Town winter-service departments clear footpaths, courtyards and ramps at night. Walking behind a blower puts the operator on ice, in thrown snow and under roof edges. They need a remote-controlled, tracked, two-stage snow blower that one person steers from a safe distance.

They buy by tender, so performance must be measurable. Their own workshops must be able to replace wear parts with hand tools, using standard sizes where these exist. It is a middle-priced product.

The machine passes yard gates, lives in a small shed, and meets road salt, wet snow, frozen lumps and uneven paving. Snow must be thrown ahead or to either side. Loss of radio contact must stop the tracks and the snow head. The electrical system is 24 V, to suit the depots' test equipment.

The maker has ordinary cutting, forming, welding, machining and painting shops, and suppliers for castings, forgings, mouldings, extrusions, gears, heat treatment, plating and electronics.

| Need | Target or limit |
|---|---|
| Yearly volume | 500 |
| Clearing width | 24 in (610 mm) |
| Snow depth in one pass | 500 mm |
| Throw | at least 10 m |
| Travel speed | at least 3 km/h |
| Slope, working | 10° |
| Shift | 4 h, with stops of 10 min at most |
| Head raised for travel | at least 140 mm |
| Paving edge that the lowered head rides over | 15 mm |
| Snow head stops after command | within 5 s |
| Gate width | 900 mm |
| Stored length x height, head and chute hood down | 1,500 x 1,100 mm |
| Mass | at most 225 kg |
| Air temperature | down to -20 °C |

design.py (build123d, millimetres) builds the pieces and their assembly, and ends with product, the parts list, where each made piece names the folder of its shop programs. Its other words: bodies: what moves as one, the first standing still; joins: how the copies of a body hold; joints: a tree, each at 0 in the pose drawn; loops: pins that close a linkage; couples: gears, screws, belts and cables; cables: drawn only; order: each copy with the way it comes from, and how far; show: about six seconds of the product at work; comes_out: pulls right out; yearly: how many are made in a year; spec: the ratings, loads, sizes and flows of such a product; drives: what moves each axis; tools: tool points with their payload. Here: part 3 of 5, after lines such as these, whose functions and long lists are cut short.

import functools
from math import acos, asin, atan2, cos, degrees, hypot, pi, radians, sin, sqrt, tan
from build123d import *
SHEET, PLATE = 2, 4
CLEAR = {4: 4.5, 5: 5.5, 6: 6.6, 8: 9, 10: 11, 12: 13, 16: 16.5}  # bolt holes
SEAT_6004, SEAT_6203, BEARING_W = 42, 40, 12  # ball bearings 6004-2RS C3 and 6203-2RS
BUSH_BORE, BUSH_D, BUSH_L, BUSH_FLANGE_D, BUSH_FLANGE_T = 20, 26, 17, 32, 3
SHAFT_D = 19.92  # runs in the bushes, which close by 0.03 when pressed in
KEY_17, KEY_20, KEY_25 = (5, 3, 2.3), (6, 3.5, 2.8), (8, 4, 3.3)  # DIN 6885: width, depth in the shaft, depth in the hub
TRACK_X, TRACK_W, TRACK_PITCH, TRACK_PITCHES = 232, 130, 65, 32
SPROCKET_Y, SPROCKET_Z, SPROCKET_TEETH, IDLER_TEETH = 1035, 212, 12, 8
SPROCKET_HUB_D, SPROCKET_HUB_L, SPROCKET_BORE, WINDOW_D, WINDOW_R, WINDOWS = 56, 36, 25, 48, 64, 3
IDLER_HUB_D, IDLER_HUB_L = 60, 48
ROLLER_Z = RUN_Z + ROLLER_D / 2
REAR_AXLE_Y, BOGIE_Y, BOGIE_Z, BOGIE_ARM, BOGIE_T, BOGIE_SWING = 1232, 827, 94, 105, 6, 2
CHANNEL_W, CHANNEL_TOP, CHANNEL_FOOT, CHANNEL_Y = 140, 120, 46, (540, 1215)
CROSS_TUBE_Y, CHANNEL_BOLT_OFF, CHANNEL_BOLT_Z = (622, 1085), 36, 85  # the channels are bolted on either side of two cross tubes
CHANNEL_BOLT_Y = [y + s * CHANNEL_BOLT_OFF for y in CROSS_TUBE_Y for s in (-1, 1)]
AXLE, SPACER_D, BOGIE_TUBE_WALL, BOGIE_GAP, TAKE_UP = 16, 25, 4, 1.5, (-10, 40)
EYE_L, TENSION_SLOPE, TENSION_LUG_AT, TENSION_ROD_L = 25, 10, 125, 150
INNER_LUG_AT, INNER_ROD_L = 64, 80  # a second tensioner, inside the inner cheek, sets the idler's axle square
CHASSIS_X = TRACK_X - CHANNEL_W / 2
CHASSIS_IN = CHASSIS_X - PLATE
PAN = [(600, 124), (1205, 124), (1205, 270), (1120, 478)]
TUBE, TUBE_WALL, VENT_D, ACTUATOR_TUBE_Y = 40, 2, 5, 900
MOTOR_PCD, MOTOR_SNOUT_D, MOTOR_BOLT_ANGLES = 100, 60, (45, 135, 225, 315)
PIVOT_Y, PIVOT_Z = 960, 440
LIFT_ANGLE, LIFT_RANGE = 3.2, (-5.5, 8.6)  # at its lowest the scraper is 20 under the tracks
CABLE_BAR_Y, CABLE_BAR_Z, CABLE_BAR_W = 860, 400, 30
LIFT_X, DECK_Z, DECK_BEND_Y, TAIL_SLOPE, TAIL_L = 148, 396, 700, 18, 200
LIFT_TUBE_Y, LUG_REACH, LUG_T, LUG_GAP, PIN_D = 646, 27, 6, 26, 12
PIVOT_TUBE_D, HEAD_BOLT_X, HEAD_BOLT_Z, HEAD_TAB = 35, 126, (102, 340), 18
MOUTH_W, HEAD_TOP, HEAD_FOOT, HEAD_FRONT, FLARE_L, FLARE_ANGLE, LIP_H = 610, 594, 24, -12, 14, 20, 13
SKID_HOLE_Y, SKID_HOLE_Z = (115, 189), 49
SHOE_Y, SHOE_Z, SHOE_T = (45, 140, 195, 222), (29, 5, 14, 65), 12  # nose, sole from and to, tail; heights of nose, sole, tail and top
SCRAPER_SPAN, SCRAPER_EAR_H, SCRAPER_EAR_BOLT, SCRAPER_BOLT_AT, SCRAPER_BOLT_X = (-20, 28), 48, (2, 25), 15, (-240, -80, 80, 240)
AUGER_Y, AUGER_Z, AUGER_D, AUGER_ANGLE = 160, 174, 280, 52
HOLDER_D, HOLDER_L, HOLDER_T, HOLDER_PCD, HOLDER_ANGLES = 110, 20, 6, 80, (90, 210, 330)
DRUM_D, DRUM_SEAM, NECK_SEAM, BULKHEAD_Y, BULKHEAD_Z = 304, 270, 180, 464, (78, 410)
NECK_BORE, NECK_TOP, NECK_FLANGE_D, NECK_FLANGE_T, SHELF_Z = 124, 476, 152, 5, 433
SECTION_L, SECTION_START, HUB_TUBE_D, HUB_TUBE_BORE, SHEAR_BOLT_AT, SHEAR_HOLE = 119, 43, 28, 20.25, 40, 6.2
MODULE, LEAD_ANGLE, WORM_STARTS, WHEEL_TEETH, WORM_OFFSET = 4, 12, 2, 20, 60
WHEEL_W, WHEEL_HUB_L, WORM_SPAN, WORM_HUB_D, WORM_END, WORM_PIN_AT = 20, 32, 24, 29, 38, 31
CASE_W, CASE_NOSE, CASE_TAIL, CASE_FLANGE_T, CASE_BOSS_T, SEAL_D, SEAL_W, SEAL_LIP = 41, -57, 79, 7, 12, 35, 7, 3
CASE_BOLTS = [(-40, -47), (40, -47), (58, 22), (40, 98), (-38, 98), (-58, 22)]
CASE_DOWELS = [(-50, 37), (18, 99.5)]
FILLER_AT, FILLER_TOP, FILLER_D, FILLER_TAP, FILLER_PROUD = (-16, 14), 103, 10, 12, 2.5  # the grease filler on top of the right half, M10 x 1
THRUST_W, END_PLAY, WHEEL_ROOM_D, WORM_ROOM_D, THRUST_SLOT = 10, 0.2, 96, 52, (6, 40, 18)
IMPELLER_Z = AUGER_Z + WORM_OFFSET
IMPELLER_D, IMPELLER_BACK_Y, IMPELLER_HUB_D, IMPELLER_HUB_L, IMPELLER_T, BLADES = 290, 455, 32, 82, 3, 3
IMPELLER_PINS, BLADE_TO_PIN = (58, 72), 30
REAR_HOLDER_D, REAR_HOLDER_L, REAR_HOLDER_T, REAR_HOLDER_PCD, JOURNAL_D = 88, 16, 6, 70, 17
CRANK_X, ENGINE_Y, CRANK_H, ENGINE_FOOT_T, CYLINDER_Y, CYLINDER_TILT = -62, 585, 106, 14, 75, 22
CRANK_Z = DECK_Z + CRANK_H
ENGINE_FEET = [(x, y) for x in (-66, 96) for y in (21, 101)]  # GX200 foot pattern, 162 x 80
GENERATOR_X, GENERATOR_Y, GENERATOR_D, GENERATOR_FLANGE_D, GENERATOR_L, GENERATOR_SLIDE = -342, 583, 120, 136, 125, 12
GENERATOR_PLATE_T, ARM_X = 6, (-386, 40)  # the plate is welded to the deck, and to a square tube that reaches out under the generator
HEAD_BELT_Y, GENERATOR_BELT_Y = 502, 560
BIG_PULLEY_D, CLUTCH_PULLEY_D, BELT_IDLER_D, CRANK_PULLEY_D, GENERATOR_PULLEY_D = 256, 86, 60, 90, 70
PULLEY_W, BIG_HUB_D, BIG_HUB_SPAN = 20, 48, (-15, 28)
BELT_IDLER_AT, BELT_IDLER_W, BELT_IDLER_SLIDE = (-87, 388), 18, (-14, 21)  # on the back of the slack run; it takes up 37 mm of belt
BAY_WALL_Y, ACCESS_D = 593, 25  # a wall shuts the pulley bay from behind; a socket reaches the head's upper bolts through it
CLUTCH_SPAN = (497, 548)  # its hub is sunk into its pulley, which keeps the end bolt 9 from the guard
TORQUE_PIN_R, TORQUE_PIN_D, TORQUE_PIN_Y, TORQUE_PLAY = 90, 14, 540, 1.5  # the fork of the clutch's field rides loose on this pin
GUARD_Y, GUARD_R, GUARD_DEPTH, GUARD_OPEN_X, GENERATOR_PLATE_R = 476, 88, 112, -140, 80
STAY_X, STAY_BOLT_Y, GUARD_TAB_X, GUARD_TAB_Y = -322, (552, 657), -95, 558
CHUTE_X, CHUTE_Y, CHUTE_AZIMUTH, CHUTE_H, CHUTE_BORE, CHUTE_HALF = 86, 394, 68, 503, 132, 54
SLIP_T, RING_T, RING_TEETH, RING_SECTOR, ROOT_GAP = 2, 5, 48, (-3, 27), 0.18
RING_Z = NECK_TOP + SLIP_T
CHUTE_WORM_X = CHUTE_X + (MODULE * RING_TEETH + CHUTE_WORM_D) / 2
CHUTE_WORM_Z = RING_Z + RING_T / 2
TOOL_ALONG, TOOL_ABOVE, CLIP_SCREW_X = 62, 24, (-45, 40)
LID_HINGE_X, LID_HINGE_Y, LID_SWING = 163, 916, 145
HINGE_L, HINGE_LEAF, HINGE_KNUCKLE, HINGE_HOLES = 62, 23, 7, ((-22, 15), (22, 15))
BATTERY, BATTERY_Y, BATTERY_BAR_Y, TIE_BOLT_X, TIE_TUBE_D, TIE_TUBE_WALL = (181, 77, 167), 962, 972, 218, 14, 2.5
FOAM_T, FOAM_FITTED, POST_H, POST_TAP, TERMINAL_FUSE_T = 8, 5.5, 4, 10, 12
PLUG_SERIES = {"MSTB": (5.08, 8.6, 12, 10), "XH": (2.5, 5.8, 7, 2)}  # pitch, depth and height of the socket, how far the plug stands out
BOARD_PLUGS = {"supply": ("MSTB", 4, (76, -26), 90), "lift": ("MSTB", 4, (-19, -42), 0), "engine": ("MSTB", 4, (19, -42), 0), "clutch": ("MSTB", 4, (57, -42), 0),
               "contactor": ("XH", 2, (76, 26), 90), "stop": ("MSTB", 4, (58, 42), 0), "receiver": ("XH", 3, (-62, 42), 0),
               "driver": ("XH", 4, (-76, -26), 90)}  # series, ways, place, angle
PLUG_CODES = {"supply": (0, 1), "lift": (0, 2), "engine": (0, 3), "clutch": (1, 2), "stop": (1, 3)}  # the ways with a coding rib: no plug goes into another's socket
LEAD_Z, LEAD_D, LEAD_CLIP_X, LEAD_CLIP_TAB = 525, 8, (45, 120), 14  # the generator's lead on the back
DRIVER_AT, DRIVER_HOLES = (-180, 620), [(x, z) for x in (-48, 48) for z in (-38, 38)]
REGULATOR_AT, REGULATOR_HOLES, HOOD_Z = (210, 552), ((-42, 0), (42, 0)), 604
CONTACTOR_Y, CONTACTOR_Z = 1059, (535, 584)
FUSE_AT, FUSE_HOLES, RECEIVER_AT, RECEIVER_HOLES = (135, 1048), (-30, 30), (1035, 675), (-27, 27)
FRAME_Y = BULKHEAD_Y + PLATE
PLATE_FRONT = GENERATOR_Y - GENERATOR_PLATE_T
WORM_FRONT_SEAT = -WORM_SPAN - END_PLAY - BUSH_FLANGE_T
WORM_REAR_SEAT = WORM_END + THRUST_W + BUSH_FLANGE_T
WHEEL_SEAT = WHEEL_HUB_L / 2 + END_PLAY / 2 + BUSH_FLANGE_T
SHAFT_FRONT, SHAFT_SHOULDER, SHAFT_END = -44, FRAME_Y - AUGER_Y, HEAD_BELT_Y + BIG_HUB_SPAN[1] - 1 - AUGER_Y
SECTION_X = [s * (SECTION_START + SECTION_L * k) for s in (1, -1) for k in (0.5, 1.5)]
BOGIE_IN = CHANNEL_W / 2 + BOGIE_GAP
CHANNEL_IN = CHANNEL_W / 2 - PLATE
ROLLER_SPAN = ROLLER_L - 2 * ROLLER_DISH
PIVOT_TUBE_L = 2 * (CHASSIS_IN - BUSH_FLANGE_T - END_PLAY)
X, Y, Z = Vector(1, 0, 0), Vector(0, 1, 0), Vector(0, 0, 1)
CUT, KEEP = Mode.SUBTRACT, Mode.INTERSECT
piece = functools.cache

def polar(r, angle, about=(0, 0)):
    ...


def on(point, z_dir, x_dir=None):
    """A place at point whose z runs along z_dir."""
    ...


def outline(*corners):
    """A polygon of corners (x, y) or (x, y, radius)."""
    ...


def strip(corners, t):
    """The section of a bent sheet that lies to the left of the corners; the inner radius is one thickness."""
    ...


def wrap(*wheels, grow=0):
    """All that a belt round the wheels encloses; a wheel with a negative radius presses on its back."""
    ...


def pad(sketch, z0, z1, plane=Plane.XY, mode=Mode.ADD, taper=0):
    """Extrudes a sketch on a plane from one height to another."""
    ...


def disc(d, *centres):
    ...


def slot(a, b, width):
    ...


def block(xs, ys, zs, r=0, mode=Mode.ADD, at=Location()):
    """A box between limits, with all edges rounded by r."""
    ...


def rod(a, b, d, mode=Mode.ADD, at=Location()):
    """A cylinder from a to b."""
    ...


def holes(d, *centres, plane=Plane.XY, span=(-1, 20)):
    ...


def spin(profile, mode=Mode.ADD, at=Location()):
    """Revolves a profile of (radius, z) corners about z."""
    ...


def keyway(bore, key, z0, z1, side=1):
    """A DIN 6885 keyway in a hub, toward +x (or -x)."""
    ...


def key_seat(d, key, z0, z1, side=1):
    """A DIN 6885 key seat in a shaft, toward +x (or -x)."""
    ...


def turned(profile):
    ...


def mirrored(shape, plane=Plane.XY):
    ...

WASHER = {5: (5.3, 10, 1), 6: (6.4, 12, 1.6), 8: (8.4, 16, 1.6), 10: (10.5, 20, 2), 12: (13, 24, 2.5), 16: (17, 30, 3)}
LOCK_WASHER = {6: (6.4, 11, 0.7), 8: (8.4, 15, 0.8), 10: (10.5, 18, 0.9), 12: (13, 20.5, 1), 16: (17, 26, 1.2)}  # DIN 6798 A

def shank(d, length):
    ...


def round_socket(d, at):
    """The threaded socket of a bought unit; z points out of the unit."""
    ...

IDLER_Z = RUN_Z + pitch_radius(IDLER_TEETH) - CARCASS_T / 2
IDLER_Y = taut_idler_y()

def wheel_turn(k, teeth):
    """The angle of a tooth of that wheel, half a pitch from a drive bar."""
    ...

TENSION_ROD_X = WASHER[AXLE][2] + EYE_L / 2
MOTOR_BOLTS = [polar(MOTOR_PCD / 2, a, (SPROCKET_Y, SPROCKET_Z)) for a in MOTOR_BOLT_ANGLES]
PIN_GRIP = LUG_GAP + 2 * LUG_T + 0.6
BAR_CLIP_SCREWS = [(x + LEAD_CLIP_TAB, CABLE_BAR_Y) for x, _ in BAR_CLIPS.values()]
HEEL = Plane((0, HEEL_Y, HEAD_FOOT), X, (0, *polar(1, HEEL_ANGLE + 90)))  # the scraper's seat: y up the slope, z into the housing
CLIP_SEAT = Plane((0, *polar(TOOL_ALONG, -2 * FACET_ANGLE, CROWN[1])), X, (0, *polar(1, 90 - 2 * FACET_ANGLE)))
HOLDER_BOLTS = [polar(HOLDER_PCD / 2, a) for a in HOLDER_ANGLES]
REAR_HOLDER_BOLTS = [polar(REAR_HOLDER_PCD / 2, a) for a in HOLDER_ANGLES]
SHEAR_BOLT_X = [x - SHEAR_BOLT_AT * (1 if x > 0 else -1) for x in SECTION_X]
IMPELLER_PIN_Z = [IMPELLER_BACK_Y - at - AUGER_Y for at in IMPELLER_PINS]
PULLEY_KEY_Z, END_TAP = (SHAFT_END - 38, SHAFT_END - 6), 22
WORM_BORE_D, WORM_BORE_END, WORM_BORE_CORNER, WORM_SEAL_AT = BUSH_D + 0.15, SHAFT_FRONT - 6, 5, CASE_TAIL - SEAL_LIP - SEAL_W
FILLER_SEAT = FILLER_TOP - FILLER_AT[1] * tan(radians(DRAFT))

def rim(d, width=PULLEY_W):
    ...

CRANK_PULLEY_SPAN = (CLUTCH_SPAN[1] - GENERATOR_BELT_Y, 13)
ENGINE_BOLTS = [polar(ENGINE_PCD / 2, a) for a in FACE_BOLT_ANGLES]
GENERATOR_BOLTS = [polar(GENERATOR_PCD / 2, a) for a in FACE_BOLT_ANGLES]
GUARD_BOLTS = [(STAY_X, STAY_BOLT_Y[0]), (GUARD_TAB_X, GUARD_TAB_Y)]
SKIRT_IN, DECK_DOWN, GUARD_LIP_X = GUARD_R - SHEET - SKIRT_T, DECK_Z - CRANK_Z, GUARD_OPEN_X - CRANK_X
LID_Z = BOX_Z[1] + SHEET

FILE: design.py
def plug_nose(name, play):
    """Two corners are cut off, so that it goes in one way only; the coding ribs stand in the other side."""
    series, ways = BOARD_PLUGS[name][:2]
    pitch, depth = PLUG_SERIES[series][:2]
    x, y = ways * pitch / 2 - play, depth / 2 - 1 - play
    ribs = [((k - (ways - 1) / 2) * pitch + side * (0.6 + play), rise - y) for k in PLUG_CODES.get(name, ()) for side, rise in ((-1, 0), (-1, 1.5), (1, 1.5), (1, 0))]
    return outline((-x, -y), *ribs, (x, -y), (x, y - 1), (x - 1, y), (1 - x, y), (-x, y - 1))


@piece
def make_socket(name):
    series, ways = BOARD_PLUGS[name][:2]
    pitch, depth, high, _ = PLUG_SERIES[series]
    with BuildPart() as part:
        block((-ways * pitch / 2 - 1, ways * pitch / 2 + 1), (-depth / 2, depth / 2), (0, high))
        pad(plug_nose(name, 0), 2, high, mode=CUT)
    return part.part


@piece
def make_plug(name):
    series, ways = BOARD_PLUGS[name][:2]
    pitch, depth, high, out = PLUG_SERIES[series]
    with BuildPart() as part:
        pad(plug_nose(name, 0.05), 2, high)
        block((-ways * pitch / 2, ways * pitch / 2), (-depth / 2, depth / 2), (high, high + out))
    return part.part


CLIPS = {8: "Cable clip", 6: "Small cable clip"}


@piece
def make_cable_clip(d):
    """The cable runs along x."""
    r = d / 2 + SHEET
    with BuildPart() as part:
        rod((-6, 0, r), (6, 0, r), 2 * r)
        pad(outline((-6, 0), (-6, -LEAD_CLIP_TAB - 6, 5), (6, -LEAD_CLIP_TAB - 6, 5), (6, 0)), 0, SHEET)
        rod((-6, 0, r), (6, 0, r), d + 0.1, CUT)
        holes(CLEAR[5], (0, -LEAD_CLIP_TAB), span=(0, SHEET))
    return part.part


BATTERY_POSTS = [(s * 76, -28) for s in (1, -1)]


@piece
def make_battery():
    with BuildPart() as part:
        block((-BATTERY[0] / 2, BATTERY[0] / 2), (-BATTERY[1] / 2, BATTERY[1] / 2), (0, BATTERY[2]), 3)
        pad(disc(12, *BATTERY_POSTS), BATTERY[2] - 2, BATTERY[2] + POST_H)
        holes(5, *BATTERY_POSTS, span=(BATTERY[2] + POST_H - POST_TAP, BATTERY[2] + POST_H))
    return part.part


@piece
def make_terminal_fuse():
    with BuildPart() as part:
        block((-34, 7), (-9, 9), (0, TERMINAL_FUSE_T), 2)
        holes(CLEAR[5], (0, 0))
    return part.part


@piece
def make_busbar():
    with BuildPart() as part:
        block((-12, 12), (-37, 37), (0, 10))
        block((-11, 11), (-25, 25), (10, 20))
        pad(disc(6, *[(0, y) for y in (-18, -6, 6, 18)]), 20, 26)
        holes(5, *[(0, y) for y in FUSE_HOLES], span=(0, 10))
    return part.part


@piece
def make_motor_driver():
    with BuildPart() as part:
        block((-56, 56), (-45, 45), (0, 10))
        block((-42, 42), (-45, 45), (10, 34), 2)
        block((-38, 38), (-57, -44), (10, 26))  # terminals
        holes(5, *DRIVER_HOLES, span=(0, 10))
    return part.part


@piece
def make_regulator():
    with BuildPart() as part:
        block((-50, 50), (-35, 35), (0, 8))
        block((-34, 34), (-35, 35), (8, 24))
        for y in range(-35, 35, 11):
            block((-34, 34), (y, y + 3), (24, 46))
        holes(CLEAR[6], *REGULATOR_HOLES, span=(0, 8))
    return part.part


@piece
def make_contactor():
    half = (CONTACTOR_Z[1] - CONTACTOR_Z[0]) / 2
    with BuildPart() as part:
        block((-18, 18), (-half - 8, half + 8), (0, 10))
        block((-18, 18), (-17, 17), (10, 52), 3)
        pad(disc(8, (-9, 0), (9, 0)), 52, 62)
        holes(6, (0, half), (0, -half), span=(0, 10))
    return part.part


@piece
def make_fuse_holder():
    with BuildPart() as part:
        block((-24, 24), (-37, 37), (0, 10))
        block((-23, 23), (-23, 23), (10, 26), 2)
        holes(5, *[(0, y) for y in FUSE_HOLES], span=(0, 10))
    return part.part


@piece
def make_receiver():
    with BuildPart() as part:
        block((-33, 33), (-14, 14), (0, 8))
        block((-22, 22), (-14, 14), (8, 16))
        holes(4, *[(x, 0) for x in RECEIVER_HOLES], span=(0, 8))
    return part.part


@piece
def make_stop_button():
    return turned([(0, -48), (11, -48), (11, 0), (15, 0), (15, 8), (9, 8), (9, 16), (20, 16), (20, 26, 8), (0, 28)])


@piece
def make_reset_button():
    return turned([(0, -42), (11, -42), (11, 0), (15, 0), (15, 11, 1), (11, 11), (11, 9), (0, 9)])


@piece
def make_isolator():
    with BuildPart() as part:
        spin([(0, -42), (11, -42), (11, 0), (22, 0), (22, 14, 4), (0, 14)])
        block((-20, 20), (-4, 4), (12, 32), 3)
    return part.part


@piece
def make_antenna():
    with BuildPart() as part:
        spin([(0, -12), (3, -12), (3, 0), (5, 0), (5, 24), (0, 24)])
        rod((0, 0, 19), (0, -95, 19), 8)
    return part.part


@piece
def make_grommet(hole, t, bore=6):
    r, b = hole / 2, bore / 2
    return turned([(b, -3), (r, -3), (r + 1, 0), (r, 0), (r, t), (r + 1, t), (r, t + 3), (b, t + 3)])


@piece
def make_lid_screw():
    with BuildPart() as part:
        spin([(0, 0), (6, 0), (6, 8), (12, 8), (12, 14, 2), (0, 14)])
        shank(6, 12)
    return part.part


# ---------------------------------------------------------------- bought drives

SPROCKET_OUT = TRACK_X - CHASSIS_IN
MOTOR_WORM, MOTOR_TOP, MOTOR_D, MOTOR_SOCKET = 40, 240, 90, (-29, 60, -58)


@piece
def make_left_track_motor():
    """z outward from the mounting face, x rearward, y up."""
    with BuildPart() as part:
        block((-52, 76), (-52, 60), (-86, 0), 8)
        pad(disc(MOTOR_PCD + 16), -16, 0)
        spin([(0, 0), (MOTOR_SNOUT_D / 2, 0), (MOTOR_SNOUT_D / 2, 12), (24, 20), (24, 48), (0, 48)])
        rod((MOTOR_WORM, 56, -47), (MOTOR_WORM, MOTOR_TOP - 34, -47), MOTOR_D)
        rod((MOTOR_WORM, MOTOR_TOP - 34, -47), (MOTOR_WORM, MOTOR_TOP, -47), 66)  # brake
        round_socket(23, on(MOTOR_SOCKET, Y, X))
        holes(SPROCKET_BORE + 5, (0, 0), span=(-60, 48))
        holes(8, *[polar(MOTOR_PCD / 2, a) for a in MOTOR_BOLT_ANGLES], span=(-15, 0))
    return part.part


@piece
def make_right_track_motor():
    return mirrored(make_left_track_motor())

@piece
def make_motor_shaft():
    shoulder, end = SPROCKET_OUT - SPROCKET_HUB_L / 2, SPROCKET_OUT + SPROCKET_HUB_L / 2 - 1
    with BuildPart() as part:
        spin([(0, -59.9), (14.95, -59.9), (14.95, shoulder), (SPROCKET_BORE / 2, shoulder), (SPROCKET_BORE / 2, end - 1), (SPROCKET_BORE / 2 - 1, end),
              (4, end), (4, end - END_TAP), (0, end - END_TAP)])
        key_seat(SPROCKET_BORE, KEY_25, SPROCKET_OUT - 17, SPROCKET_OUT + 15)
    return part.part


ACTUATOR_TUBE_L, ACTUATOR_ROD_L, ACTUATOR_SOCKET = 236, 190, on((0, 62, 44), -Z, X)


@piece
def make_actuator():
    """z from the rear eye toward the rod; the pins lie along x."""
    with BuildPart() as part:
        rod((0.3 - LUG_GAP / 2, 0, 0), (LUG_GAP / 2 - 0.3, 0, 0), 24)
        block((0.3 - LUG_GAP / 2, LUG_GAP / 2 - 0.3), (-12, 12), (0, 46))
        pad(wrap((0, 0, 24), (0, 52, 31)), 44, 86)
        rod((0, 0, 86), (0, 0, ACTUATOR_TUBE_L), 40)
        rod((0, 52, 86), (0, 52, 190), 58)
        round_socket(12, ACTUATOR_SOCKET)
        holes(25, (0, 0), span=(60, ACTUATOR_TUBE_L))
        rod((-LUG_GAP, 0, 0), (LUG_GAP, 0, 0), PIN_D, CUT)
    return part.part


@piece
def make_actuator_rod():
    with BuildPart() as part:
        rod((0, 0, -ACTUATOR_ROD_L), (0, 0, 12), 24.9)
        rod((-LUG_GAP, 0, 0), (LUG_GAP, 0, 0), PIN_D, CUT)
    return part.part


# The engine's parts: x to the left of the crankshaft, y rearward from the shaft's face, z up.
CYLINDER = Pos(0, CYLINDER_Y, 0) * Rot(0, -CYLINDER_TILT, 0)
ROCKER_FACE, ROCKER_DROP, SHROUD_Y, TANK_Z = 225, -30, 130, (110, 214)
CRANK_END = CLUTCH_SPAN[0] + 1 - ENGINE_Y
CRANK_SHOULDER = GENERATOR_BELT_Y + CRANK_PULLEY_SPAN[1] - ENGINE_Y
CRANK_KEY = (CRANK_END + 3, CRANK_END + 73)
SPARK_PLUG, OIL_FILLER = on((190, 60, 112), (6, 0, 5), Y), on((98, 46, -77), (7, 0, 4), Y)
BREATHER, ENGINE_SOCKET = CYLINDER * Pos(240, 25, 22), on((112, 157, -24), -Z, X)
EXHAUST_X, EXHAUST_Z, EXHAUST_Y = 164, 74, 26
ROCKER_BOLTS = [(sy * 42, ROCKER_DROP + sz * 48) for sy in (1, -1) for sz in (1, -1)]


@piece
def make_crankcase():
    with BuildPart() as part:
        block((-78, 108), (8, 113), (-CRANK_H, ENGINE_FOOT_T - CRANK_H))
        pad(outline((-50, -94), (80, -94), (80, -45), (112, 0, 20), (90, 70, 20), (40, TANK_Z[0], 10), (-40, TANK_Z[0], 10), (-78, 40, 30), (-78, -30, 30), (-50, -55)), -12, -SHROUD_Y, Plane.XZ)
        rod((0, 0, 0), (0, 12, 0), 116)
        for x, z in ((98, -22), (70, -60), (80, 62), (-62, -25)):  # cover bolts
            rod((x, 8, z), (x, 30, z), 20)
            rod((x, 2, z), (x, 8, z), 12)
        block((70, ROCKER_FACE), (-36, 40), (ROCKER_DROP - 46, 24), 6, at=CYLINDER)
        for u in range(112, 200, 9):  # fins
            block((u, u + 3), (-58, 50), (-46, 52), at=CYLINDER)
        block((ROCKER_FACE - 14, ROCKER_FACE), (-46, 46), (ROCKER_DROP - 52, ROCKER_DROP + 52), at=CYLINDER)
        block((EXHAUST_X - 36, EXHAUST_X + 38), (0, EXHAUST_Y - 8), (EXHAUST_Z - 22, EXHAUST_Z + 22), mode=CUT)
        block((EXHAUST_X - 32, EXHAUST_X + 32), (EXHAUST_Y - 8, 50), (EXHAUST_Z - 14, EXHAUST_Z + 12))
        rod((0, 0, 0), (0, 110, 0), 25, CUT)
        holes(CLEAR[8], *ENGINE_FEET, span=(-CRANK_H, ENGINE_FOOT_T - CRANK_H))
        holes(8, *ENGINE_BOLTS, plane=Plane.XZ, span=(0, -18))
        block((-120, 130), (SHROUD_Y, 200), (-120, 140), mode=CUT)
        rod((EXHAUST_X, 8, EXHAUST_Z - 5), (EXHAUST_X, 8, 135), 21, CUT)
        rod((196, 100, 68), (196, SHROUD_Y - 5, 68), 26)  # inlet
        rod((0, 0, -34), (0, 0, 0), 11, at=SPARK_PLUG)
        rod((0, 0, -28), (0, 0, 0), 20, at=OIL_FILLER)
    return part.part


@piece
def make_plug_cap():
    with BuildPart() as part:
        spin([(0, 0), (8.5, 0), (8.5, 12), (7.5, 14), (7.5, 30, 2), (0, 30)], at=SPARK_PLUG)
    return part.part


@piece
def make_oil_cap():
    with BuildPart() as part:
        spin([(0, 0), (12, 0), (12, 5, 1), (0, 5)], at=OIL_FILLER)
        block((-10, 10), (-2, 2), (3, 14), 1.5, at=OIL_FILLER)
    return part.part


@piece
def make_crankshaft():
    """Along z, which is the engine's y."""
    with BuildPart() as part:
        spin([(0, 109.9), (12.45, 109.9), (12.45, CRANK_SHOULDER), (10, CRANK_SHOULDER), (10, CRANK_END + 1), (9, CRANK_END), (4, CRANK_END), (4, CRANK_END + END_TAP), (0, CRANK_END + END_TAP)])
        key_seat(20, KEY_20, *CRANK_KEY)
    return part.part


@piece
def make_rocker_cover():
    face = Plane(CYLINDER * Location(Plane.YZ.offset(ROCKER_FACE)))
    section = lambda w, h, r: outline(*[(sy * w, ROCKER_DROP + sz * h, r) for sy, sz in ((1, 1), (-1, 1), (-1, -1), (1, -1))])
    with BuildPart() as part:
        pad(section(38, 45, 14), 0, 34, face, taper=7)
        fillet(part.faces().sort_by(Axis(face.origin, face.z_dir))[-1].edges(), 8)
        pad(section(46, 52, 14), 0, 4, face)
        pad(disc(19, *ROCKER_BOLTS), 0, 4, face)
        for at in ROCKER_BOLTS:
            pad(outline(*[polar(5.5, 60 * k, at) for k in range(6)]), 4, 9, face)
        pad(slot((-18, ROCKER_DROP - 26), (18, ROCKER_DROP - 26), 9), 33, 36, face, taper=20)
        pad(slot((-18, ROCKER_DROP + 18), (18, ROCKER_DROP + 18), 14), 33, 36, face, taper=20)
        rod((0, 0, -14), (0, 0, 0), 8, at=BREATHER)
    return part.part


@piece
def make_cylinder_shield():
    with BuildPart() as part:
        pad(strip([(-60, -40), (-60, ROCKER_DROP - 56), (44, ROCKER_DROP - 56)], 2), 118, 192, Plane(CYLINDER * Location(Plane.YZ)))
        pad(strip([(-62, -40), (-62, ROCKER_DROP - 58), (44, ROCKER_DROP - 58)], 2.5), 186, 192, Plane(CYLINDER * Location(Plane.YZ)))  # bead
        rod((155, -60, -62), (155, -63, -62), 26, at=CYLINDER)
        rod((155, -63, -62), (155, -69, -62), 11, at=CYLINDER)
    return part.part


@piece
def make_muffler():
    with BuildPart() as part:
        block((30, 184), (-4, 62), (124, 222), 14)
        rod((EXHAUST_X, 8, EXHAUST_Z - 4), (EXHAUST_X, 8, 135), 20)
        pad(slot((EXHAUST_X - 24, EXHAUST_Z), (EXHAUST_X + 24, EXHAUST_Z), 26), 8 - EXHAUST_Y, 16 - EXHAUST_Y, Plane.XZ)
        pad(disc(12, (EXHAUST_X - 26, EXHAUST_Z), (EXHAUST_X + 26, EXHAUST_Z)), 16 - EXHAUST_Y, 24 - EXHAUST_Y, Plane.XZ)
        rod((178, 44, 184), (203, 24, 184), 24)
        rod((190, 34.4, 184), (204, 23.2, 184), 18, CUT)
    return part.part


@piece
def make_muffler_guard():
    with BuildPart() as part:
        pad(outline((-12, 118), (-10, 118), (-10, 226, 18), (60, 226), (60, 228), (-12, 228, 20)), 22, 190, Plane.YZ)
        rod((60, 30, 222), (60, 30, 226), 14)
        rod((120, 45, 222), (120, 45, 226), 14)
        for x in range(48, 180, 20):
            block((x, x + 7), (-13, 14), (200, 230), mode=CUT)
        for z, x1 in ((138, 166), (160, 175), (182, 168)):
            pad(slot((45, z), (x1, z), 9), 9, 13, Plane.XZ, CUT)
    return part.part


@piece
def make_fuel_tank():
    with BuildPart() as part:
        block((-128, 140), (80, 234), TANK_Z, 26)
        pad(outline((-132, 76, 30), (144, 76, 30), (144, 238, 30), (-132, 238, 30)), 176, 179)  # seam
        for y in (135, 163, 191):
            block((62, 122), (y - 7, y + 7), (TANK_Z[1] - 10, TANK_Z[1] + 4), 6)
        rod((17, 150, TANK_Z[1] - 4), (17, 150, TANK_Z[1] + 8), 48)
    return part.part


@piece
def make_fuel_cap():
    with BuildPart() as part:
        spin([(0, 0), (36, 0), (36, 17, 4), (0, 21)], at=Pos(17, 150, TANK_Z[1] + 8))
        holes(20, *[polar(43, 45 * k, (17, 150)) for k in range(8)], span=(TANK_Z[1], TANK_Z[1] + 40))
    return part.part


@piece
def make_air_cleaner():
    with BuildPart() as part:
        pad(outline((268, 18, 10), (268, 238, 10), (188, 238, 10), (188, 76, 10), (236, 18, 10)), 140, 226)
        fillet(part.faces().sort_by(Axis.Z)[-1].edges(), 7)
        pad(outline((254, 40, 10), (254, 215, 8), (202, 215, 8), (202, 84, 8), (238, 40, 6)), 226, 228)
        for y in (100, 185):  # knobs
            pad(outline(*[polar(21 - 4 * (k % 2), 30 * k, (224, y)) for k in range(12)]), 228, 239)
        pad(slot((93, 120), (93, 175), 42), 248, 270, Plane.YZ, CUT)
        block((232, 266), (158, 216), (46, 142), 3)
        rod((266, 188, 76), (269, 188, 76), 13)
        hose = Edge.make_spline([BREATHER.position, (230, 107, 131), (260, 122, 122), (256, 142, 101), (252, 160, 98)], tangents=[Plane(BREATHER).z_dir, Y])
        sweep(Plane(BREATHER) * disc(9), hose)
    return part.part


@piece
def make_carburettor():
    with BuildPart() as part:
        rod((205, 125, 70), (205, 168, 70), 36)
        rod((205, 148, 22), (205, 148, 96), 34)
        block((196, 232), (160, 170), (52, 92), 2)
        rod((222, 128, 86), (222, 160, 86), 7)
        block((172, 214), (132, 140), (96, 100))
    return part.part


@piece
def make_fan_shroud():
    """With the recoil starter, the starter motor and the socket for solenoid, ignition and oil sensor."""
    with BuildPart() as part:
        spin([(0, SHROUD_Y), (100, SHROUD_Y), (100, 200, 14), (76, 200), (70, 234, 10), (0, 234)], at=on((0, 0, 0), Y, X))
        block((60, 170), (SHROUD_Y, 185), (-24, 84), 12)
        block((-40, 40), (SHROUD_Y, 190), (80, TANK_Z[0]))
        rod((-112, 40, 34), (-112, 150, 34), 62)
        block((-130, -70), (SHROUD_Y, 160), (5, 62), 8)
        round_socket(12, ENGINE_SOCKET)
    return part.part


GENERATOR_SOCKET = Pos(0, 0, GENERATOR_L)


@piece
def make_generator():
    """z rearward from the mounting face, y up."""
    lug_z = STAY_BOLT_Y[1] - GENERATOR_Y
    with BuildPart() as part:
        spin([(0, 0), (GENERATOR_D / 2, 0), (GENERATOR_D / 2, GENERATOR_L - 18), (GENERATOR_D / 2 - 12, GENERATOR_L, 6), (0, GENERATOR_L)])
        block((GENERATOR_X - STAY_X - 14, GENERATOR_X - STAY_X + 14), (40, GUARD_R - SHEET - PLATE), (lug_z - 14, lug_z + 14))
        pad(disc(GENERATOR_FLANGE_D), 0, 18)
        round_socket(23, GENERATOR_SOCKET)
        for k in range(12):
            block((GENERATOR_D / 2 - 3, GENERATOR_D), (-4, 4), (22, 52), mode=CUT, at=Rot(0, 0, 30 * k))
        holes(17, (0, 0), span=(0, 100))
        holes(8, *GENERATOR_BOLTS, span=(0, 15))
        rod((GENERATOR_X - STAY_X, 62, lug_z), (GENERATOR_X - STAY_X, GUARD_R, lug_z), 8, CUT)
    return part.part


@piece
def make_generator_rotor():
    back = GENERATOR_Y - GENERATOR_BELT_Y
    return turned([(0, -18), (10, -18), (10, -PULLEY_W / 2), *rim(GENERATOR_PULLEY_D), (12, PULLEY_W / 2), (12, back - 0.1), (8.45, back - 0.1), (8.45, back + 99), (0, back + 99)])


CLUTCH_SOCKET = on((-62, -31, CLUTCH_SPAN[1] - HEAD_BELT_Y - 9), -X, Z)


@piece
def make_clutch_field():
    """z rearward from the belt, y down."""
    z1 = CLUTCH_SPAN[1] - HEAD_BELT_Y
    with BuildPart() as part:
        spin([(20, z1 - 18), (60, z1 - 18), (60, z1), (24, z1), (24, z1 - 2.2), (20, z1 - 2.2)])
        pad(outline((-50, -17), (-50, 17), (-TORQUE_PIN_R - 14, 17, 3), (-TORQUE_PIN_R - 14, -17, 3)), z1 - 3, z1)
        pad(slot((-TORQUE_PIN_R, 0), (-2 * TORQUE_PIN_R, 0), TORQUE_PIN_D + 2 * TORQUE_PLAY), 0, z1, mode=CUT)
        block((-9, 9), (-9, 9), (-22, 0), at=CLUTCH_SOCKET)
        round_socket(12, CLUTCH_SOCKET)
    return part.part


@piece
def make_clutch_rotor():
    z0, z1 = (y - HEAD_BELT_Y for y in CLUTCH_SPAN)
    with BuildPart() as part:
        spin([(10, z0), (19, z0), (19, -PULLEY_W / 2), *rim(CLUTCH_PULLEY_D), (30, PULLEY_W / 2), (30, 13), (63, 13), (63, z1 - 18.2), (19.9, z1 - 18.2),
              (19.9, z1 - 2), (23, z1 - 2), (23, z1), (10, z1)])
        keyway(BUSH_BORE, KEY_20, z0, z1)
    return part.part


# ---------------------------------------------------------------- where each copy stands, and in which order

AT, PLACE, BODIES, FASTENERS, JOINS = {}, {}, {"frame": []}, {}, []


def place(name, body, *spots):
    """Notes copies of a piece on a body, and gives their names."""
    copies = []
    for spot in spots:
        AT.setdefault(name, []).append(spot)
        copies.append(f"{name}-{len(AT[name])}")
        PLACE[copies[-1]] = spot
    BODIES.setdefault(body, []).extend(copies)
    return copies


def join(kind, first, others):
    JOINS.extend([first[0], other, kind] for other in others)


def way(at, direction=Z):
    return (at * Pos(direction)).position - at.position


def point(at, *local):
    return [round(v, 2) for v in (at * Pos(*local)).position] if local else [round(v, 2) for v in at.position]


def axis(direction):
    return [round(v, 5) for v in Vector(direction)]


def put(copies, direction=None, travel=60):
    return [{"put": copies, **({} if direction is None else {"from": axis(direction), "travel": travel})}]


def each(copies, travel=40, direction=Z):
    """One step for each copy, which comes along an axis of its own."""
    return [step for copy in copies for step in put([copy], way(PLACE[copy], direction), travel)]


def moved(copies, *path):
    return [{"put": copies, "path": [axis(move) for move in path]}]


def looped(copies):
    return [{"put": copies, "in_place": "wound"}]


def group(name, steps):
    return [{"group": name, "steps": steps}]


# Shear bolts are of class 5.8 and let a jammed section go at 125 N m; all other bolts are 8.8.
# The small screws in the box's tapped holes come with a patch of thread lock, and all that pass its walls are set in sealant
STANDARD = {"Bolt": "ISO4017", "Shear bolt": "ISO4017", "Cap screw": "ISO4762", "Button screw": "ISO7380", "Nut": "ISO4032", "Lock nut": "ISO7040", "Wing nut": "DIN315",
            "Washer": "ISO7089", "Lock washer": "serrated lock washer DIN 6798 A"}
YELLOW_ZINC = [("Nut", 16), ("Washer", 16), ("Lock washer", 16), ("Shear bolt", "6x40")]


def fastener(kind, size, body, spots):
    finish = "blackened steel" if kind == "Cap screw" else "#c9b57a zinc steel" if (kind, size) in YELLOW_ZINC else "zinc steel"
    FASTENERS[f"{kind} M{size}"] = {"bought": f"{STANDARD[kind]} M{size}", "finish": finish, **({"material": "spring steel"} if kind == "Lock washer" else {})}
    return place(f"{kind} M{size}", body, *spots)


def bolted(body, d, length, spots, grip=None, washers=(0, 0), head="Bolt", nut="Lock nut"):
    """Screws at spots on the work (z out of it), with nuts under a grip and washers under (head, nut); gives the steps.

    A plain nut, and a bolt in a tapped hole, get a lock washer.
    """
    def stack(spots, flat, locked, last, size, travel):
        steps, high = [], 0
        for kind, sizes in [("Washer", WASHER)] * flat + [("Lock washer", LOCK_WASHER)] * locked:
            steps += each(fastener(kind, d, body, [at * Pos(0, 0, high) for at in spots]), travel)
            high += sizes[d][2]
        return steps + each(fastener(last, size, body, [at * Pos(0, 0, high) for at in spots]), travel)

    steps = stack(spots, washers[0], grip is None and head == "Bolt" and d in LOCK_WASHER, head, f"{d}x{length}", length + 3)
    if grip is not None:
        steps += stack([at * Pos(0, 0, -grip) * FLIP for at in spots], washers[1], nut == "Nut", nut, d, length - grip + 2)
    return steps


def end_bolt(body, at):
    """Holds a keyed hub on the end of its shaft."""
    return each(place("End washer", body, at)) + bolted(body, 8, 20, [at * Pos(0, 0, PLATE)])


def bearing(size, inner_body, outer_body, at):
    return place(f"Bearing {size} inner", inner_body, at) + place(f"Bearing {size} outer", outer_body, at)


def upright(x):
    """For plates that are drawn with x along the machine and y up."""
    return on((x, 0, 0), X, Y)


def facing(x, y, z):
    """For plates that are drawn with x across and y up, z forward."""
    return on((x, y, z), -Y, X)


LIFT = Pos(0, PIVOT_Y, PIVOT_Z) * Rot(-LIFT_ANGLE, 0, 0) * Pos(0, -PIVOT_Y, -PIVOT_Z)
UP, FRONT = way(LIFT), way(LIFT, -Y)
SIDES = {"left": 1, "right": -1}
LUG_X = (LUG_GAP / 2, -LUG_GAP / 2 - LUG_T)
CROSS_TUBE_Z, ACTUATOR_TUBE_Z = PAN[0][1] - TUBE / 2, PAN[0][1] + SHEET + TUBE / 2
ACTUATOR_FOOT = Vector(0, ACTUATOR_TUBE_Y, ACTUATOR_TUBE_Z + TUBE / 2 + LUG_REACH)
LIFT_TUBE_Z = DECK_Z - PLATE - TUBE / 2
ACTUATOR_HEAD = (LIFT * Pos(0, LIFT_TUBE_Y, LIFT_TUBE_Z - TUBE / 2 - LUG_REACH)).position
ACTUATOR_WAY = (ACTUATOR_HEAD - ACTUATOR_FOOT).normalized()
CASE = LIFT * on((0, AUGER_Y, AUGER_Z), X, Y)
AUGER = CASE * Rot(0, 0, 180 - AUGER_ANGLE)
WORM_TURN = (AUGER_ANGLE - 90) % (360 / WHEEL_TEETH) * WHEEL_TEETH / WORM_STARTS
IMPELLER = LIFT * on((0, AUGER_Y, IMPELLER_Z), Y, -Z) * Rot(0, 0, WORM_TURN)
ENGINE = LIFT * Pos(CRANK_X, ENGINE_Y, CRANK_Z)
RING = LIFT * Pos(CHUTE_X, CHUTE_Y, RING_Z) * Rot(0, 0, CHUTE_AZIMUTH - 90)
CHUTE = RING * Pos(0, 0, RING_T)
CHUTE_WORM = LIFT * on((CHUTE_WORM_X, CHUTE_Y, CHUTE_WORM_Z), Y, -X) * Rot(0, 0, -((CHUTE_AZIMUTH - 90) % (360 / RING_TEETH)) * RING_TEETH)
LID_AXIS = (LID_HINGE_Y, LID_Z + HINGE_KNUCKLE / 2)
FLIP = Rot(180, 0, 0)


def chassis():
    pan = place("Belly pan", "frame", Location())
    sides = place("Left chassis side", "frame", upright(CHASSIS_IN)) + place("Right chassis side", "frame", upright(-CHASSIS_IN))
    tubes = place("Chassis tube", "frame", on((0, ACTUATOR_TUBE_Y, ACTUATOR_TUBE_Z), X, Y), *[on((0, y, CROSS_TUBE_Z), X, Y) for y in CROSS_TUBE_Y])
    lugs = place("Actuator lug", "frame", *[on(ACTUATOR_FOOT + X * x, X, Y) for x in LUG_X])
    join("weld", pan, sides + tubes)
    join("weld", sides[:1], tubes)
    join("weld", sides[1:], tubes)
    join("weld", tubes, lugs)
    return put(pan) + put(tubes[:1], Z, 120) + put(tubes[1:], -Z) + put(lugs, Z, 100) + put(sides[:1], X) + put(sides[1:], -X)


def track_drive(side, s):
    turn = wheel_turn(2, SPROCKET_TEETH)
    turn += 360 / SPROCKET_TEETH * round((210 - turn) * SPROCKET_TEETH / 360)
    shaft = on((s * CHASSIS_IN, SPROCKET_Y, SPROCKET_Z), X * s, (0, *polar(1, turn)))
    body, name = f"{side} sprocket", side.capitalize()
    motor = place(f"{name} track motor", "frame", on((s * CHASSIS_IN, SPROCKET_Y, SPROCKET_Z), X, Y)) + place(f"{name} motor shaft", body, shaft)
    return (moved(motor, X * -s * 100, Y * -10, Z * 400)
            + bolted("frame", 8, 16, [on((s * CHASSIS_X, y, z), X * s) for y, z in MOTOR_BOLTS])
            + each(place("Key 8x7x32", body, shaft * Pos(SPROCKET_BORE / 2 - KEY_25[1], 0, SPROCKET_OUT - 1)), 20, X)
            + each(place("Sprocket", body, shaft * Pos(0, 0, SPROCKET_OUT)), 80)
            + end_bolt(body, shaft * Pos(0, 0, SPROCKET_OUT + SPROCKET_HUB_L / 2)))


def wheel(name, sleeve_name, span, body, carrier, at):
    """A wheel with its sleeve and two bearings, built aside."""
    hub, middle = place(name, body, at), place(sleeve_name, carrier, at)
    first, second = (bearing(6004, carrier, body, at * turn * Pos(0, 0, span / 2 - BEARING_W)) for turn in (Location(), FLIP))
    join("press", hub, first[1:] + second[1:])
    return group(body, put(hub) + put(first, way(at), 30) + put(middle, -way(at), span + 20) + put(second, -way(at), 30))


def spacers(name, span, body, at):
    return place(name, body, at * Pos(0, 0, span / 2), at * FLIP * Pos(0, 0, span / 2))


def track_frame(side, s):
    out, half, bogie = X * s, CHANNEL_W / 2, f"{side} bogie"
    axle = lambda y, z, turn=0: on((s * TRACK_X, y, z), out, (0, *polar(1, turn)))
    front, rear, pivot = axle(IDLER_Y, IDLER_Z), axle(REAR_AXLE_Y, ROLLER_Z), axle(BOGIE_Y, BOGIE_Z)
    rollers = [axle(BOGIE_Y + y, ROLLER_Z) for y in (-BOGIE_ARM, BOGIE_ARM)]
    rod_way = Vector(0, *polar(1, -TENSION_SLOPE))
    rod_at = on((s * (TRACK_X + half), IDLER_Y, IDLER_Z), rod_way, out)

    channel = place(f"{side.capitalize()} track channel", "frame", Pos(s * TRACK_X, 0, 0))
    bridges = place("Bridge", "frame", *[Pos(s * TRACK_X, y, CHANNEL_TOP) for y in (BOGIE_Y - BOGIE_ARM - 2, BOGIE_Y + BOGIE_ARM - 4, CHANNEL_Y[1] - 6)])
    tube = place("Bogie tube", "frame", pivot * Pos(0, 0, -CHANNEL_IN))
    lug = place("Tension lug", "frame", rod_at * Pos(0, 0, TENSION_LUG_AT))
    inner_at = on((s * (TRACK_X - CHANNEL_IN), IDLER_Y, IDLER_Z), Y, out)
    inner_lug = place("Tension lug", "frame", inner_at * Pos(0, 0, INNER_LUG_AT))
    join("weld", channel, bridges + tube + lug + inner_lug)
    steps = put(channel) + put(bridges, Z) + put(tube, -Z, 100) + put(lug, out) + put(inner_lug, -Z, 100)

    plates = place("Bogie plate", bogie, *[on((s * TRACK_X + x, BOGIE_Y, BOGIE_Z), X, Y) for x in (s * BOGIE_IN - BOGIE_T * (s < 0), -s * BOGIE_IN - BOGIE_T * (s > 0))])
    bushes = place("Bogie bush", "frame", pivot * Pos(0, 0, half), pivot * FLIP * Pos(0, 0, half))
    gaps = [spacers("Bogie spacer", ROLLER_SPAN, bogie, at) for at in rollers]
    wheels = [f"{side} {which} roller" for which in ("first", "second")]
    built = [step for body, at in zip(wheels, rollers) for step in wheel("Roller", "Roller sleeve", ROLLER_SPAN, body, bogie, at)]
    built += put(plates[1:]) + put(bushes[1:], out, 20) + put([gaps[0][1], gaps[1][1]], out, 30) + [s for body in wheels for s in put([f"@{body}"], out, 40)]
    built += put([gaps[0][0], gaps[1][0]], out, 30) + put(bushes[:1], out, 20) + put(plates[:1], out, 20)
    built += bolted(bogie, AXLE, 180, [at * FLIP * Pos(0, 0, BOGIE_IN + BOGIE_T) for at in rollers], 2 * (BOGIE_IN + BOGIE_T), (1, 1), nut="Nut")
    reach = BOGIE_IN + BOGIE_T + 0.4
    steps += group(bogie, built) + put([f"@{bogie}"], -Z, 130) + bolted("frame", AXLE, 180, [pivot * FLIP * Pos(0, 0, reach)], 2 * reach, (1, 1), nut="Nut")

    steps += wheel("Roller", "Roller sleeve", ROLLER_SPAN, f"{side} rear idler", "frame", rear)
    steps[-1]["steps"] += each(spacers("Rear spacer", ROLLER_SPAN, "frame", rear), 20)
    steps += put([f"@{side} rear idler"], Y, 130) + bolted("frame", AXLE, 170, [rear * Pos(0, 0, half)], CHANNEL_W, (1, 1))

    steps += wheel("Front idler", "Idler sleeve", IDLER_HUB_L, f"{side} front idler", "frame", axle(IDLER_Y, IDLER_Z, wheel_turn(0, IDLER_TEETH)))
    inner_eye = place("Inner tension eye", "frame", front * FLIP * Pos(0, 0, IDLER_HUB_L / 2))
    inner_screw = place("Inner tension rod", "frame", inner_at * Pos(TENSION_ROD_X, 0, SPACER_D / 2) * FLIP)
    join("weld", inner_eye, inner_screw)
    pushes = fastener("Lock nut", 10, "frame", [inner_at * Pos(TENSION_ROD_X, 0, INNER_LUG_AT) * FLIP])
    steps[-1]["steps"] += (each(place("Idler spacer", "frame", front * Pos(0, 0, IDLER_HUB_L / 2)), 20)
                           + group(f"{side} inner tensioner", put(inner_eye) + put(inner_screw, Y, 20) + put(pushes, Y, 60)) + put([f"@{side} inner tensioner"], -out, 30))
    steps += put([f"@{side} front idler"], -Y, 150)
    t = WASHER[AXLE][2]
    eye = place("Tension eye", "frame", front * Pos(0, 0, half + t))
    screw = place("Tension rod", "frame", rod_at * Pos(TENSION_ROD_X, 0, SPACER_D / 2) * FLIP)
    join("weld", eye, screw)
    nuts = fastener("Nut", 10, "frame", [rod_at * Pos(TENSION_ROD_X, 0, TENSION_LUG_AT) * FLIP, rod_at * Pos(TENSION_ROD_X, 0, TENSION_LUG_AT + LUG_T)])
    steps += group(f"{side} tensioner", put(eye) + put(screw, rod_way, 20) + put(nuts[:1], rod_way, 60))
    steps += each(fastener("Washer", AXLE, "frame", [front * Pos(0, 0, half)]), 12) + put([f"@{side} tensioner"], -rod_way, 70)
    steps += bolted("frame", AXLE, 190, [front * FLIP * Pos(0, 0, half)], CHANNEL_W + t + EYE_L, (0, 1), nut="Nut") + put(nuts[1:], rod_way, 40)
    return (group(f"{side} track frame", steps) + put([f"@{side} track frame"], -Z, 200)
            + bolted("frame", 10, 25, [on((s * CHASSIS_IN, y, CHANNEL_BOLT_Z), -out) for y in CHANNEL_BOLT_Y], 2 * PLATE)
            + looped(place("Track", "frame", Pos(s * TRACK_X, 0, 0))))


def pinned(body, at, *way_out):
    pin = on(at + X * (LUG_GAP / 2 + LUG_T), -X, Y)
    return (each(place("Actuator pin", body, pin), PIN_GRIP + 20, -Z)
            + moved(place("E-clip", body, pin * Pos(0, 0, PIN_GRIP + 0.1)), Y * -20, X * -40, *way_out))


PIVOT = on((0, PIVOT_Y, PIVOT_Z), X, Y)


def lift_frame():
    deck = place("Engine deck", "lift", LIFT * Pos(0, 0, DECK_Z - PLATE))
    sides = place("Left lift side", "lift", LIFT * upright(LIFT_X - PLATE)) + place("Right lift side", "lift", LIFT * upright(PLATE - LIFT_X))
    tube = place("Lift tube", "lift", LIFT * on((0, LIFT_TUBE_Y, LIFT_TUBE_Z), X, Y))
    lugs = place("Float lug", "lift", *[on(ACTUATOR_HEAD + X * x, X, FRONT) for x in LUG_X])
    barrel = place("Pivot tube", "lift", PIVOT)
    bushes = place("Bush", "lift", *[PIVOT * turn * Pos(0, 0, -PIVOT_TUBE_L / 2) for turn in (Location(), FLIP)])
    face = LIFT * facing(CRANK_X, GENERATOR_Y, CRANK_Z)
    plate, end = place("Generator plate", "lift", face), place("Guard end", "lift", face)
    nut = place("Weld nut M8", "lift", LIFT * Pos(*GUARD_BOLTS[1], CRANK_Z + SKIRT_IN) * FLIP)
    on_arm = lambda x, direction: LIFT * on((x, PLATE_FRONT - TUBE / 2, DECK_Z + TUBE / 2), direction, Y)
    arm, cap = place("Generator arm", "lift", on_arm(sum(ARM_X) / 2, X)), place("Tube plug", "lift", on_arm(ARM_X[0], -X))
    bar, bar_nuts = place("Cable bar", "lift", LIFT), place("Clinch nut M5", "lift", *[LIFT * Pos(x, y, CABLE_BAR_Z - SHEET) * FLIP for x, y in BAR_CLIP_SCREWS])
    wall = place("Bay wall", "lift", LIFT * facing(0, BAY_WALL_Y, 0))
    join("weld", deck, sides + tube + arm + plate + wall)
    join("weld", wall, sides)
    join("weld", tube, sides + lugs)
    join("weld", barrel, sides)
    join("weld", plate, arm + end)
    join("weld", end, nut)
    join("weld", bar, sides)
    join("press", barrel, bushes)
    join("press", bar, bar_nuts)
    join("press", arm, cap)
    return (put(deck) + put(tube + wall, -UP) + put(lugs, -UP) + put(sides[:1], X) + put(sides[1:], -X) + put(barrel, X, 330)
            + put(arm, UP) + put(plate, UP) + group("guard end", put(end) + put(nut, -UP, 12)) + put(["@guard end"], UP, 220)
            + group("cable bar", put(bar) + put(bar_nuts, -UP, 12)) + put(["@cable bar"], -UP, 80)
            + each(cap, 20) + each(bushes, 30, -Z) + put(place("Pivot shaft", "frame", PIVOT), X, 330))


def upper_works():
    """All that the actuator lifts is built on the bench, then hoisted into the chassis."""
    built = lift_frame() + power_unit() + head() + chute() + head_belt()
    actuator = place("Actuator", "actuator", on(ACTUATOR_FOOT, ACTUATOR_WAY, X)) + place("Actuator rod", "rod", on(ACTUATOR_HEAD, ACTUATOR_WAY, X))
    built += put(actuator, -Z, 330) + pinned("lift", ACTUATOR_HEAD, Z * -300)
    return (group("upper works", built) + put(["@upper works"], Z, 500)
            + bolted("frame", 12, 25, [on((s * CHASSIS_X, PIVOT_Y, PIVOT_Z), X * s) for s in (1, -1)]) + pinned("frame", ACTUATOR_FOOT, Z * 600))


def housing():
    shell = place("Shell", "lift", LIFT)
    sides = place("Left side plate", "lift", LIFT * upright(MOUTH_W / 2)) + place("Right side plate", "lift", LIFT * upright(-MOUTH_W / 2))
    drum = place("Drum", "lift", LIFT * facing(0, BULKHEAD_Y, IMPELLER_Z))
    bulkhead = place("Bulkhead", "lift", LIFT * facing(0, FRAME_Y, 0))
    neck = place("Neck", "lift", LIFT * Pos(CHUTE_X, CHUTE_Y, IMPELLER_Z))
    collar = place("Neck flange", "lift", LIFT * Pos(CHUTE_X, CHUTE_Y, NECK_TOP - NECK_FLANGE_T))
    shelf = place("Worm shelf", "lift", LIFT * Pos(CHUTE_X, CHUTE_Y, SHELF_Z - PLATE))
    join("weld", shell, sides + drum)
    join("weld", drum, bulkhead + neck)
    nuts = place("Weld nut M10", "lift", *[LIFT * facing(s * HEAD_BOLT_X, BULKHEAD_Y, z) for s in (1, -1) for z in HEAD_BOLT_Z])
    join("weld", neck, collar + shelf)
    join("weld", bulkhead, nuts)
    return (put(bulkhead) + put(nuts, FRONT) + group("drum", put(drum) + put(neck, UP, 150) + put(shelf, X) + put(collar, UP)) + put(["@drum"], FRONT) + put(shell, FRONT)
            + put(sides[:1], X) + put(sides[1:], -X))

def gear_train():
    """The augers, gearcase and impeller, built on the bench."""
    shaft = place("Impeller shaft", "impeller", IMPELLER)
    at = lambda z: IMPELLER * Pos(0, 0, z)
    worm_bushes = place("Bush", "lift", at(WORM_FRONT_SEAT) * FLIP, at(WORM_REAR_SEAT))
    thrust = place("Thrust bearing shaft washer", "impeller", at(WORM_END)) + place("Thrust bearing housing washer", "lift", at(WORM_END + THRUST_W / 2))
    worm_pin = place("Roll pin 6x28", "impeller", at(WORM_PIN_AT) * Rot(0, 90, 0))
    join("press", shaft, worm_pin)
    seals = place("Shaft seal", "lift", CASE * Pos(0, 0, CASE_W - SEAL_W), CASE * FLIP * Pos(0, 0, CASE_W - SEAL_W), at(WORM_SEAL_AT))
    steps = group("worm shaft", put(shaft) + put(place("Worm", "impeller", IMPELLER), FRONT, 100) + each(worm_pin) + put(thrust, -FRONT, 350)
                  + put(worm_bushes[1:], -FRONT, 350) + put(seals[2:], -FRONT, 350) + put(worm_bushes[:1], FRONT, 30))
    auger_shaft = place("Auger shaft", "auger", AUGER)
    halves = place("Left gearcase", "lift", CASE) + place("Right gearcase", "lift", CASE)
    wheel_bushes = place("Bush", "lift", CASE * Pos(0, 0, WHEEL_SEAT), CASE * FLIP * Pos(0, 0, WHEEL_SEAT))
    for half, bush, seal in zip(halves, wheel_bushes, seals):
        join("press", [half], [bush, seal])
    join("glue", halves, worm_bushes)  # retaining compound; the joint face has a liquid gasket and the case is filled with fluid grease
    steps += group("left case", put(halves[:1]) + put(wheel_bushes[:1], -X, 40)) + group("right case", put(halves[1:]) + put(wheel_bushes[1:], X, 40))
    keys = place("Key 6x6x32", "auger", *[AUGER * Rot(0, 0, turn) * Pos(SHAFT_D / 2 - KEY_20[1], 0, 0) for turn in (0, 180)])
    dowels = place("Roll pin 5x14", "lift", *[CASE * Pos(*at) for at in CASE_DOWELS])
    for half in halves:
        join("press", [half], dowels)
    filler = place("Filler plug", "lift", CASE * on((FILLER_AT[0], FILLER_SEAT + FILLER_PROUD, -FILLER_AT[1]), Y, X))
    steps += (put(auger_shaft) + each(keys, 20, X) + put(place("Worm wheel", "auger", AUGER), X, 330)
              + put(["@worm shaft"], UP, 60) + put(["@left case"], X, 330) + put(["@right case"], -X, 330) + each(dowels, 20) + each(filler, 12)
              + bolted("lift", 6, 35, [CASE * Pos(x, y, CASE_BOSS_T) for x, y in CASE_BOLTS], 2 * CASE_BOSS_T) + each(seals[:2], 330))

    back = at(IMPELLER_BACK_Y - AUGER_Y) * FLIP
    hub, plate = place("Impeller hub", "impeller", back), place("Impeller disc", "impeller", back)
    blades = place("Impeller blade", "impeller", *[back * Rot(0, 0, BLADE_TO_PIN + 360 * k / BLADES) * Pos(0, IMPELLER_T / 2, IMPELLER_T) * Rot(90, 0, 0) for k in range(BLADES)])
    pins = place("Roll pin 6x32", "impeller", *[at(z) * Rot(0, 90, 0) for z in IMPELLER_PIN_Z])
    join("weld", hub, plate + blades)
    join("weld", plate, blades)
    join("press", shaft, pins)
    steps += group("impeller", put(hub) + put(plate, -FRONT, 20) + each(blades, 120, Y)) + put(["@impeller"], -FRONT, 220) + each(pins)

    # Tubes and holders go on the plated shaft packed with waterproof grease, so that a section turns freely once its bolt has sheared
    for k, (x, bolt_x) in enumerate(zip(SECTION_X, SHEAR_BOLT_X)):
        centre = AUGER * Pos(0, 0, x)
        tube = place("Auger tube", "auger", centre if x > 0 else centre * FLIP)
        flights = place("Left flight" if x > 0 else "Right flight", "auger", centre, centre * Rot(0, 0, 180))
        gussets = place("Flight gusset", "auger", *[PLACE[tube[0]] * Rot(0, 0, turn) * Pos(0, PLATE / 2, 0) * Rot(90, 0, 0) for turn in (0, 180)])
        join("weld", tube, flights + gussets)
        for flight, gusset in zip(flights, gussets):
            join("weld", [flight], [gusset])
        steps += group(f"auger {k + 1}", put(tube) + each(flights + gussets, 60, X)) + put([f"@auger {k + 1}"], X * (1 if x > 0 else -1), 330)
        steps += bolted("auger", 6, 40, [AUGER * Pos(HUB_TUBE_D / 2, 0, bolt_x) * Rot(0, 90, 0)], HUB_TUBE_D, head="Shear bolt")
    for side, s in SIDES.items():
        at_wall = LIFT * on((s * MOUTH_W / 2, AUGER_Y, AUGER_Z), X * -s, Y * -s)
        holder, bush = place("Auger holder", "lift", at_wall), place("Bush", "lift", at_wall * Pos(0, 0, HOLDER_L) * FLIP)
        join("press", holder, bush)
        steps += group(f"{side} holder", put(holder) + each(bush, 30, -Z)) + put([f"@{side} holder"], X * s, 40)
    return steps


def head():
    rear = LIFT * on((0, FRAME_Y, IMPELLER_Z), Y, -X)
    holder, rings = place("Rear holder", "lift", rear), bearing(6203, "impeller", "lift", rear)
    pulley = IMPELLER * Pos(0, 0, HEAD_BELT_Y - AUGER_Y)
    idler = LIFT * on((BELT_IDLER_AT[0], FRAME_Y, BELT_IDLER_AT[1]), Y, X)
    steps = housing() + group("rear bearing", put(holder) + put(rings, FRONT, 30)) + put(["@rear bearing"], -FRONT, 40)
    steps += bolted("lift", 8, 20, [LIFT * facing(x, BULKHEAD_Y, IMPELLER_Z + z) for x, z in REAR_HOLDER_BOLTS], PLATE + REAR_HOLDER_T, head="Button screw")
    steps += each(fastener("Washer", 10, "lift", [idler * Pos(0, 0, -PLATE) * FLIP]), 12)
    steps += each(fastener("Bolt", "10x65", "lift", [idler * Pos(0, 0, -PLATE - WASHER[10][2]) * FLIP]), 70)
    steps += each(place("Belt idler spacer", "lift", idler), 70)
    steps += put(place("Belt idler hub", "lift", idler * Pos(0, 0, HEAD_BELT_Y - FRAME_Y - BELT_IDLER_W / 2)) + place("Belt idler", "belt idler", idler * Pos(0, 0, HEAD_BELT_Y - FRAME_Y)), -FRONT, 50)
    steps += each(fastener("Lock nut", 10, "lift", [idler * Pos(0, 0, HEAD_BELT_Y - FRAME_Y + BELT_IDLER_W / 2)]), 20)
    heel = LIFT * Location(HEEL)
    steps += each(place("Scraper", "lift", heel), 70, -Z)
    steps += bolted("lift", 6, 16, [heel * Pos(x, SCRAPER_BOLT_AT, SHEET) for x in SCRAPER_BOLT_X], SHEET + PLATE, head="Button screw")
    steps += bolted("lift", 8, 20, [heel * on((s * (MOUTH_W / 2 + SHEET + PLATE), *SCRAPER_EAR_BOLT), X * s) for s in (1, -1)], SHEET + PLATE, (1, 0))
    shoes = place("Skid shoe", "lift", *[LIFT * upright(x) for x in (MOUTH_W / 2 + SHEET, -MOUTH_W / 2 - SHEET - SHOE_T)])
    steps += put(shoes[:1], X) + put(shoes[1:], -X)
    steps += bolted("lift", 8, 30, [LIFT * on((s * (MOUTH_W / 2 + SHEET + SHOE_T), y, SKID_HOLE_Z), X * s) for s in (1, -1) for y in SKID_HOLE_Y], SHEET + SHOE_T, (1, 0))
    steps += group("gear train", gear_train()) + put(["@gear train"], FRONT, 560)
    steps += bolted("lift", 8, 20, [LIFT * on((s * (MOUTH_W / 2 + SHEET), AUGER_Y + y, AUGER_Z + z), X * s) for s in (1, -1) for y, z in HOLDER_BOLTS], SHEET + HOLDER_T, (1, 0))
    steps += each(place("Pulley spacer", "impeller", IMPELLER * Pos(0, 0, SHAFT_SHOULDER + BEARING_W)), 70)
    steps += each(place("Key 5x5x32", "impeller", IMPELLER * Pos(JOURNAL_D / 2 - KEY_17[1], 0, sum(PULLEY_KEY_Z) / 2)), 20, X) + each(place("Impeller pulley", "impeller", pulley), 70)
    steps += end_bolt("impeller", pulley * Pos(0, 0, BIG_HUB_SPAN[1]))
    seat = LIFT * Location(CLIP_SEAT)
    clip = place("Tool clip", "lift", seat)
    tool = place("Clean-out tool", "lift", seat * on((0, 0, TOOL_ABOVE), X, Y))
    join("snap", clip, tool)
    steps += each(clip) + bolted("lift", 5, 12, [seat * Pos(x, -20, 3) for x in CLIP_SCREW_X], 3 + SHEET, head="Button screw") + put(tool, way(seat, Vector(0, *polar(1, 45))), 50)
    return (group("head", steps) + put(["@head"], FRONT, 200)
            + bolted("lift", 10, 20, [LIFT * on((s * HEAD_BOLT_X, FRAME_Y + PLATE, z), Y, X) for s in (1, -1) for z in HEAD_BOLT_Z]))


ENGINE_PARTS = {"Crankcase": ("aluminium", 10800), "Rocker cover": ("zinc steel", 250), "Cylinder shield": ("zinc steel", 150), "Muffler": ("dark grey paint", 1100),
                "Muffler guard": ("black paint", 300), "Fuel tank": ("black paint", 1100), "Fuel cap": ("#3a3a3c plastic", 60), "Air cleaner": ("#3a3a3c plastic", 550),
                "Carburettor": ("aluminium", 300), "Fan shroud": ("black paint", 2400), "Plug cap": ("black plastic", 25), "Oil cap": ("#f0921e plastic", 10)}
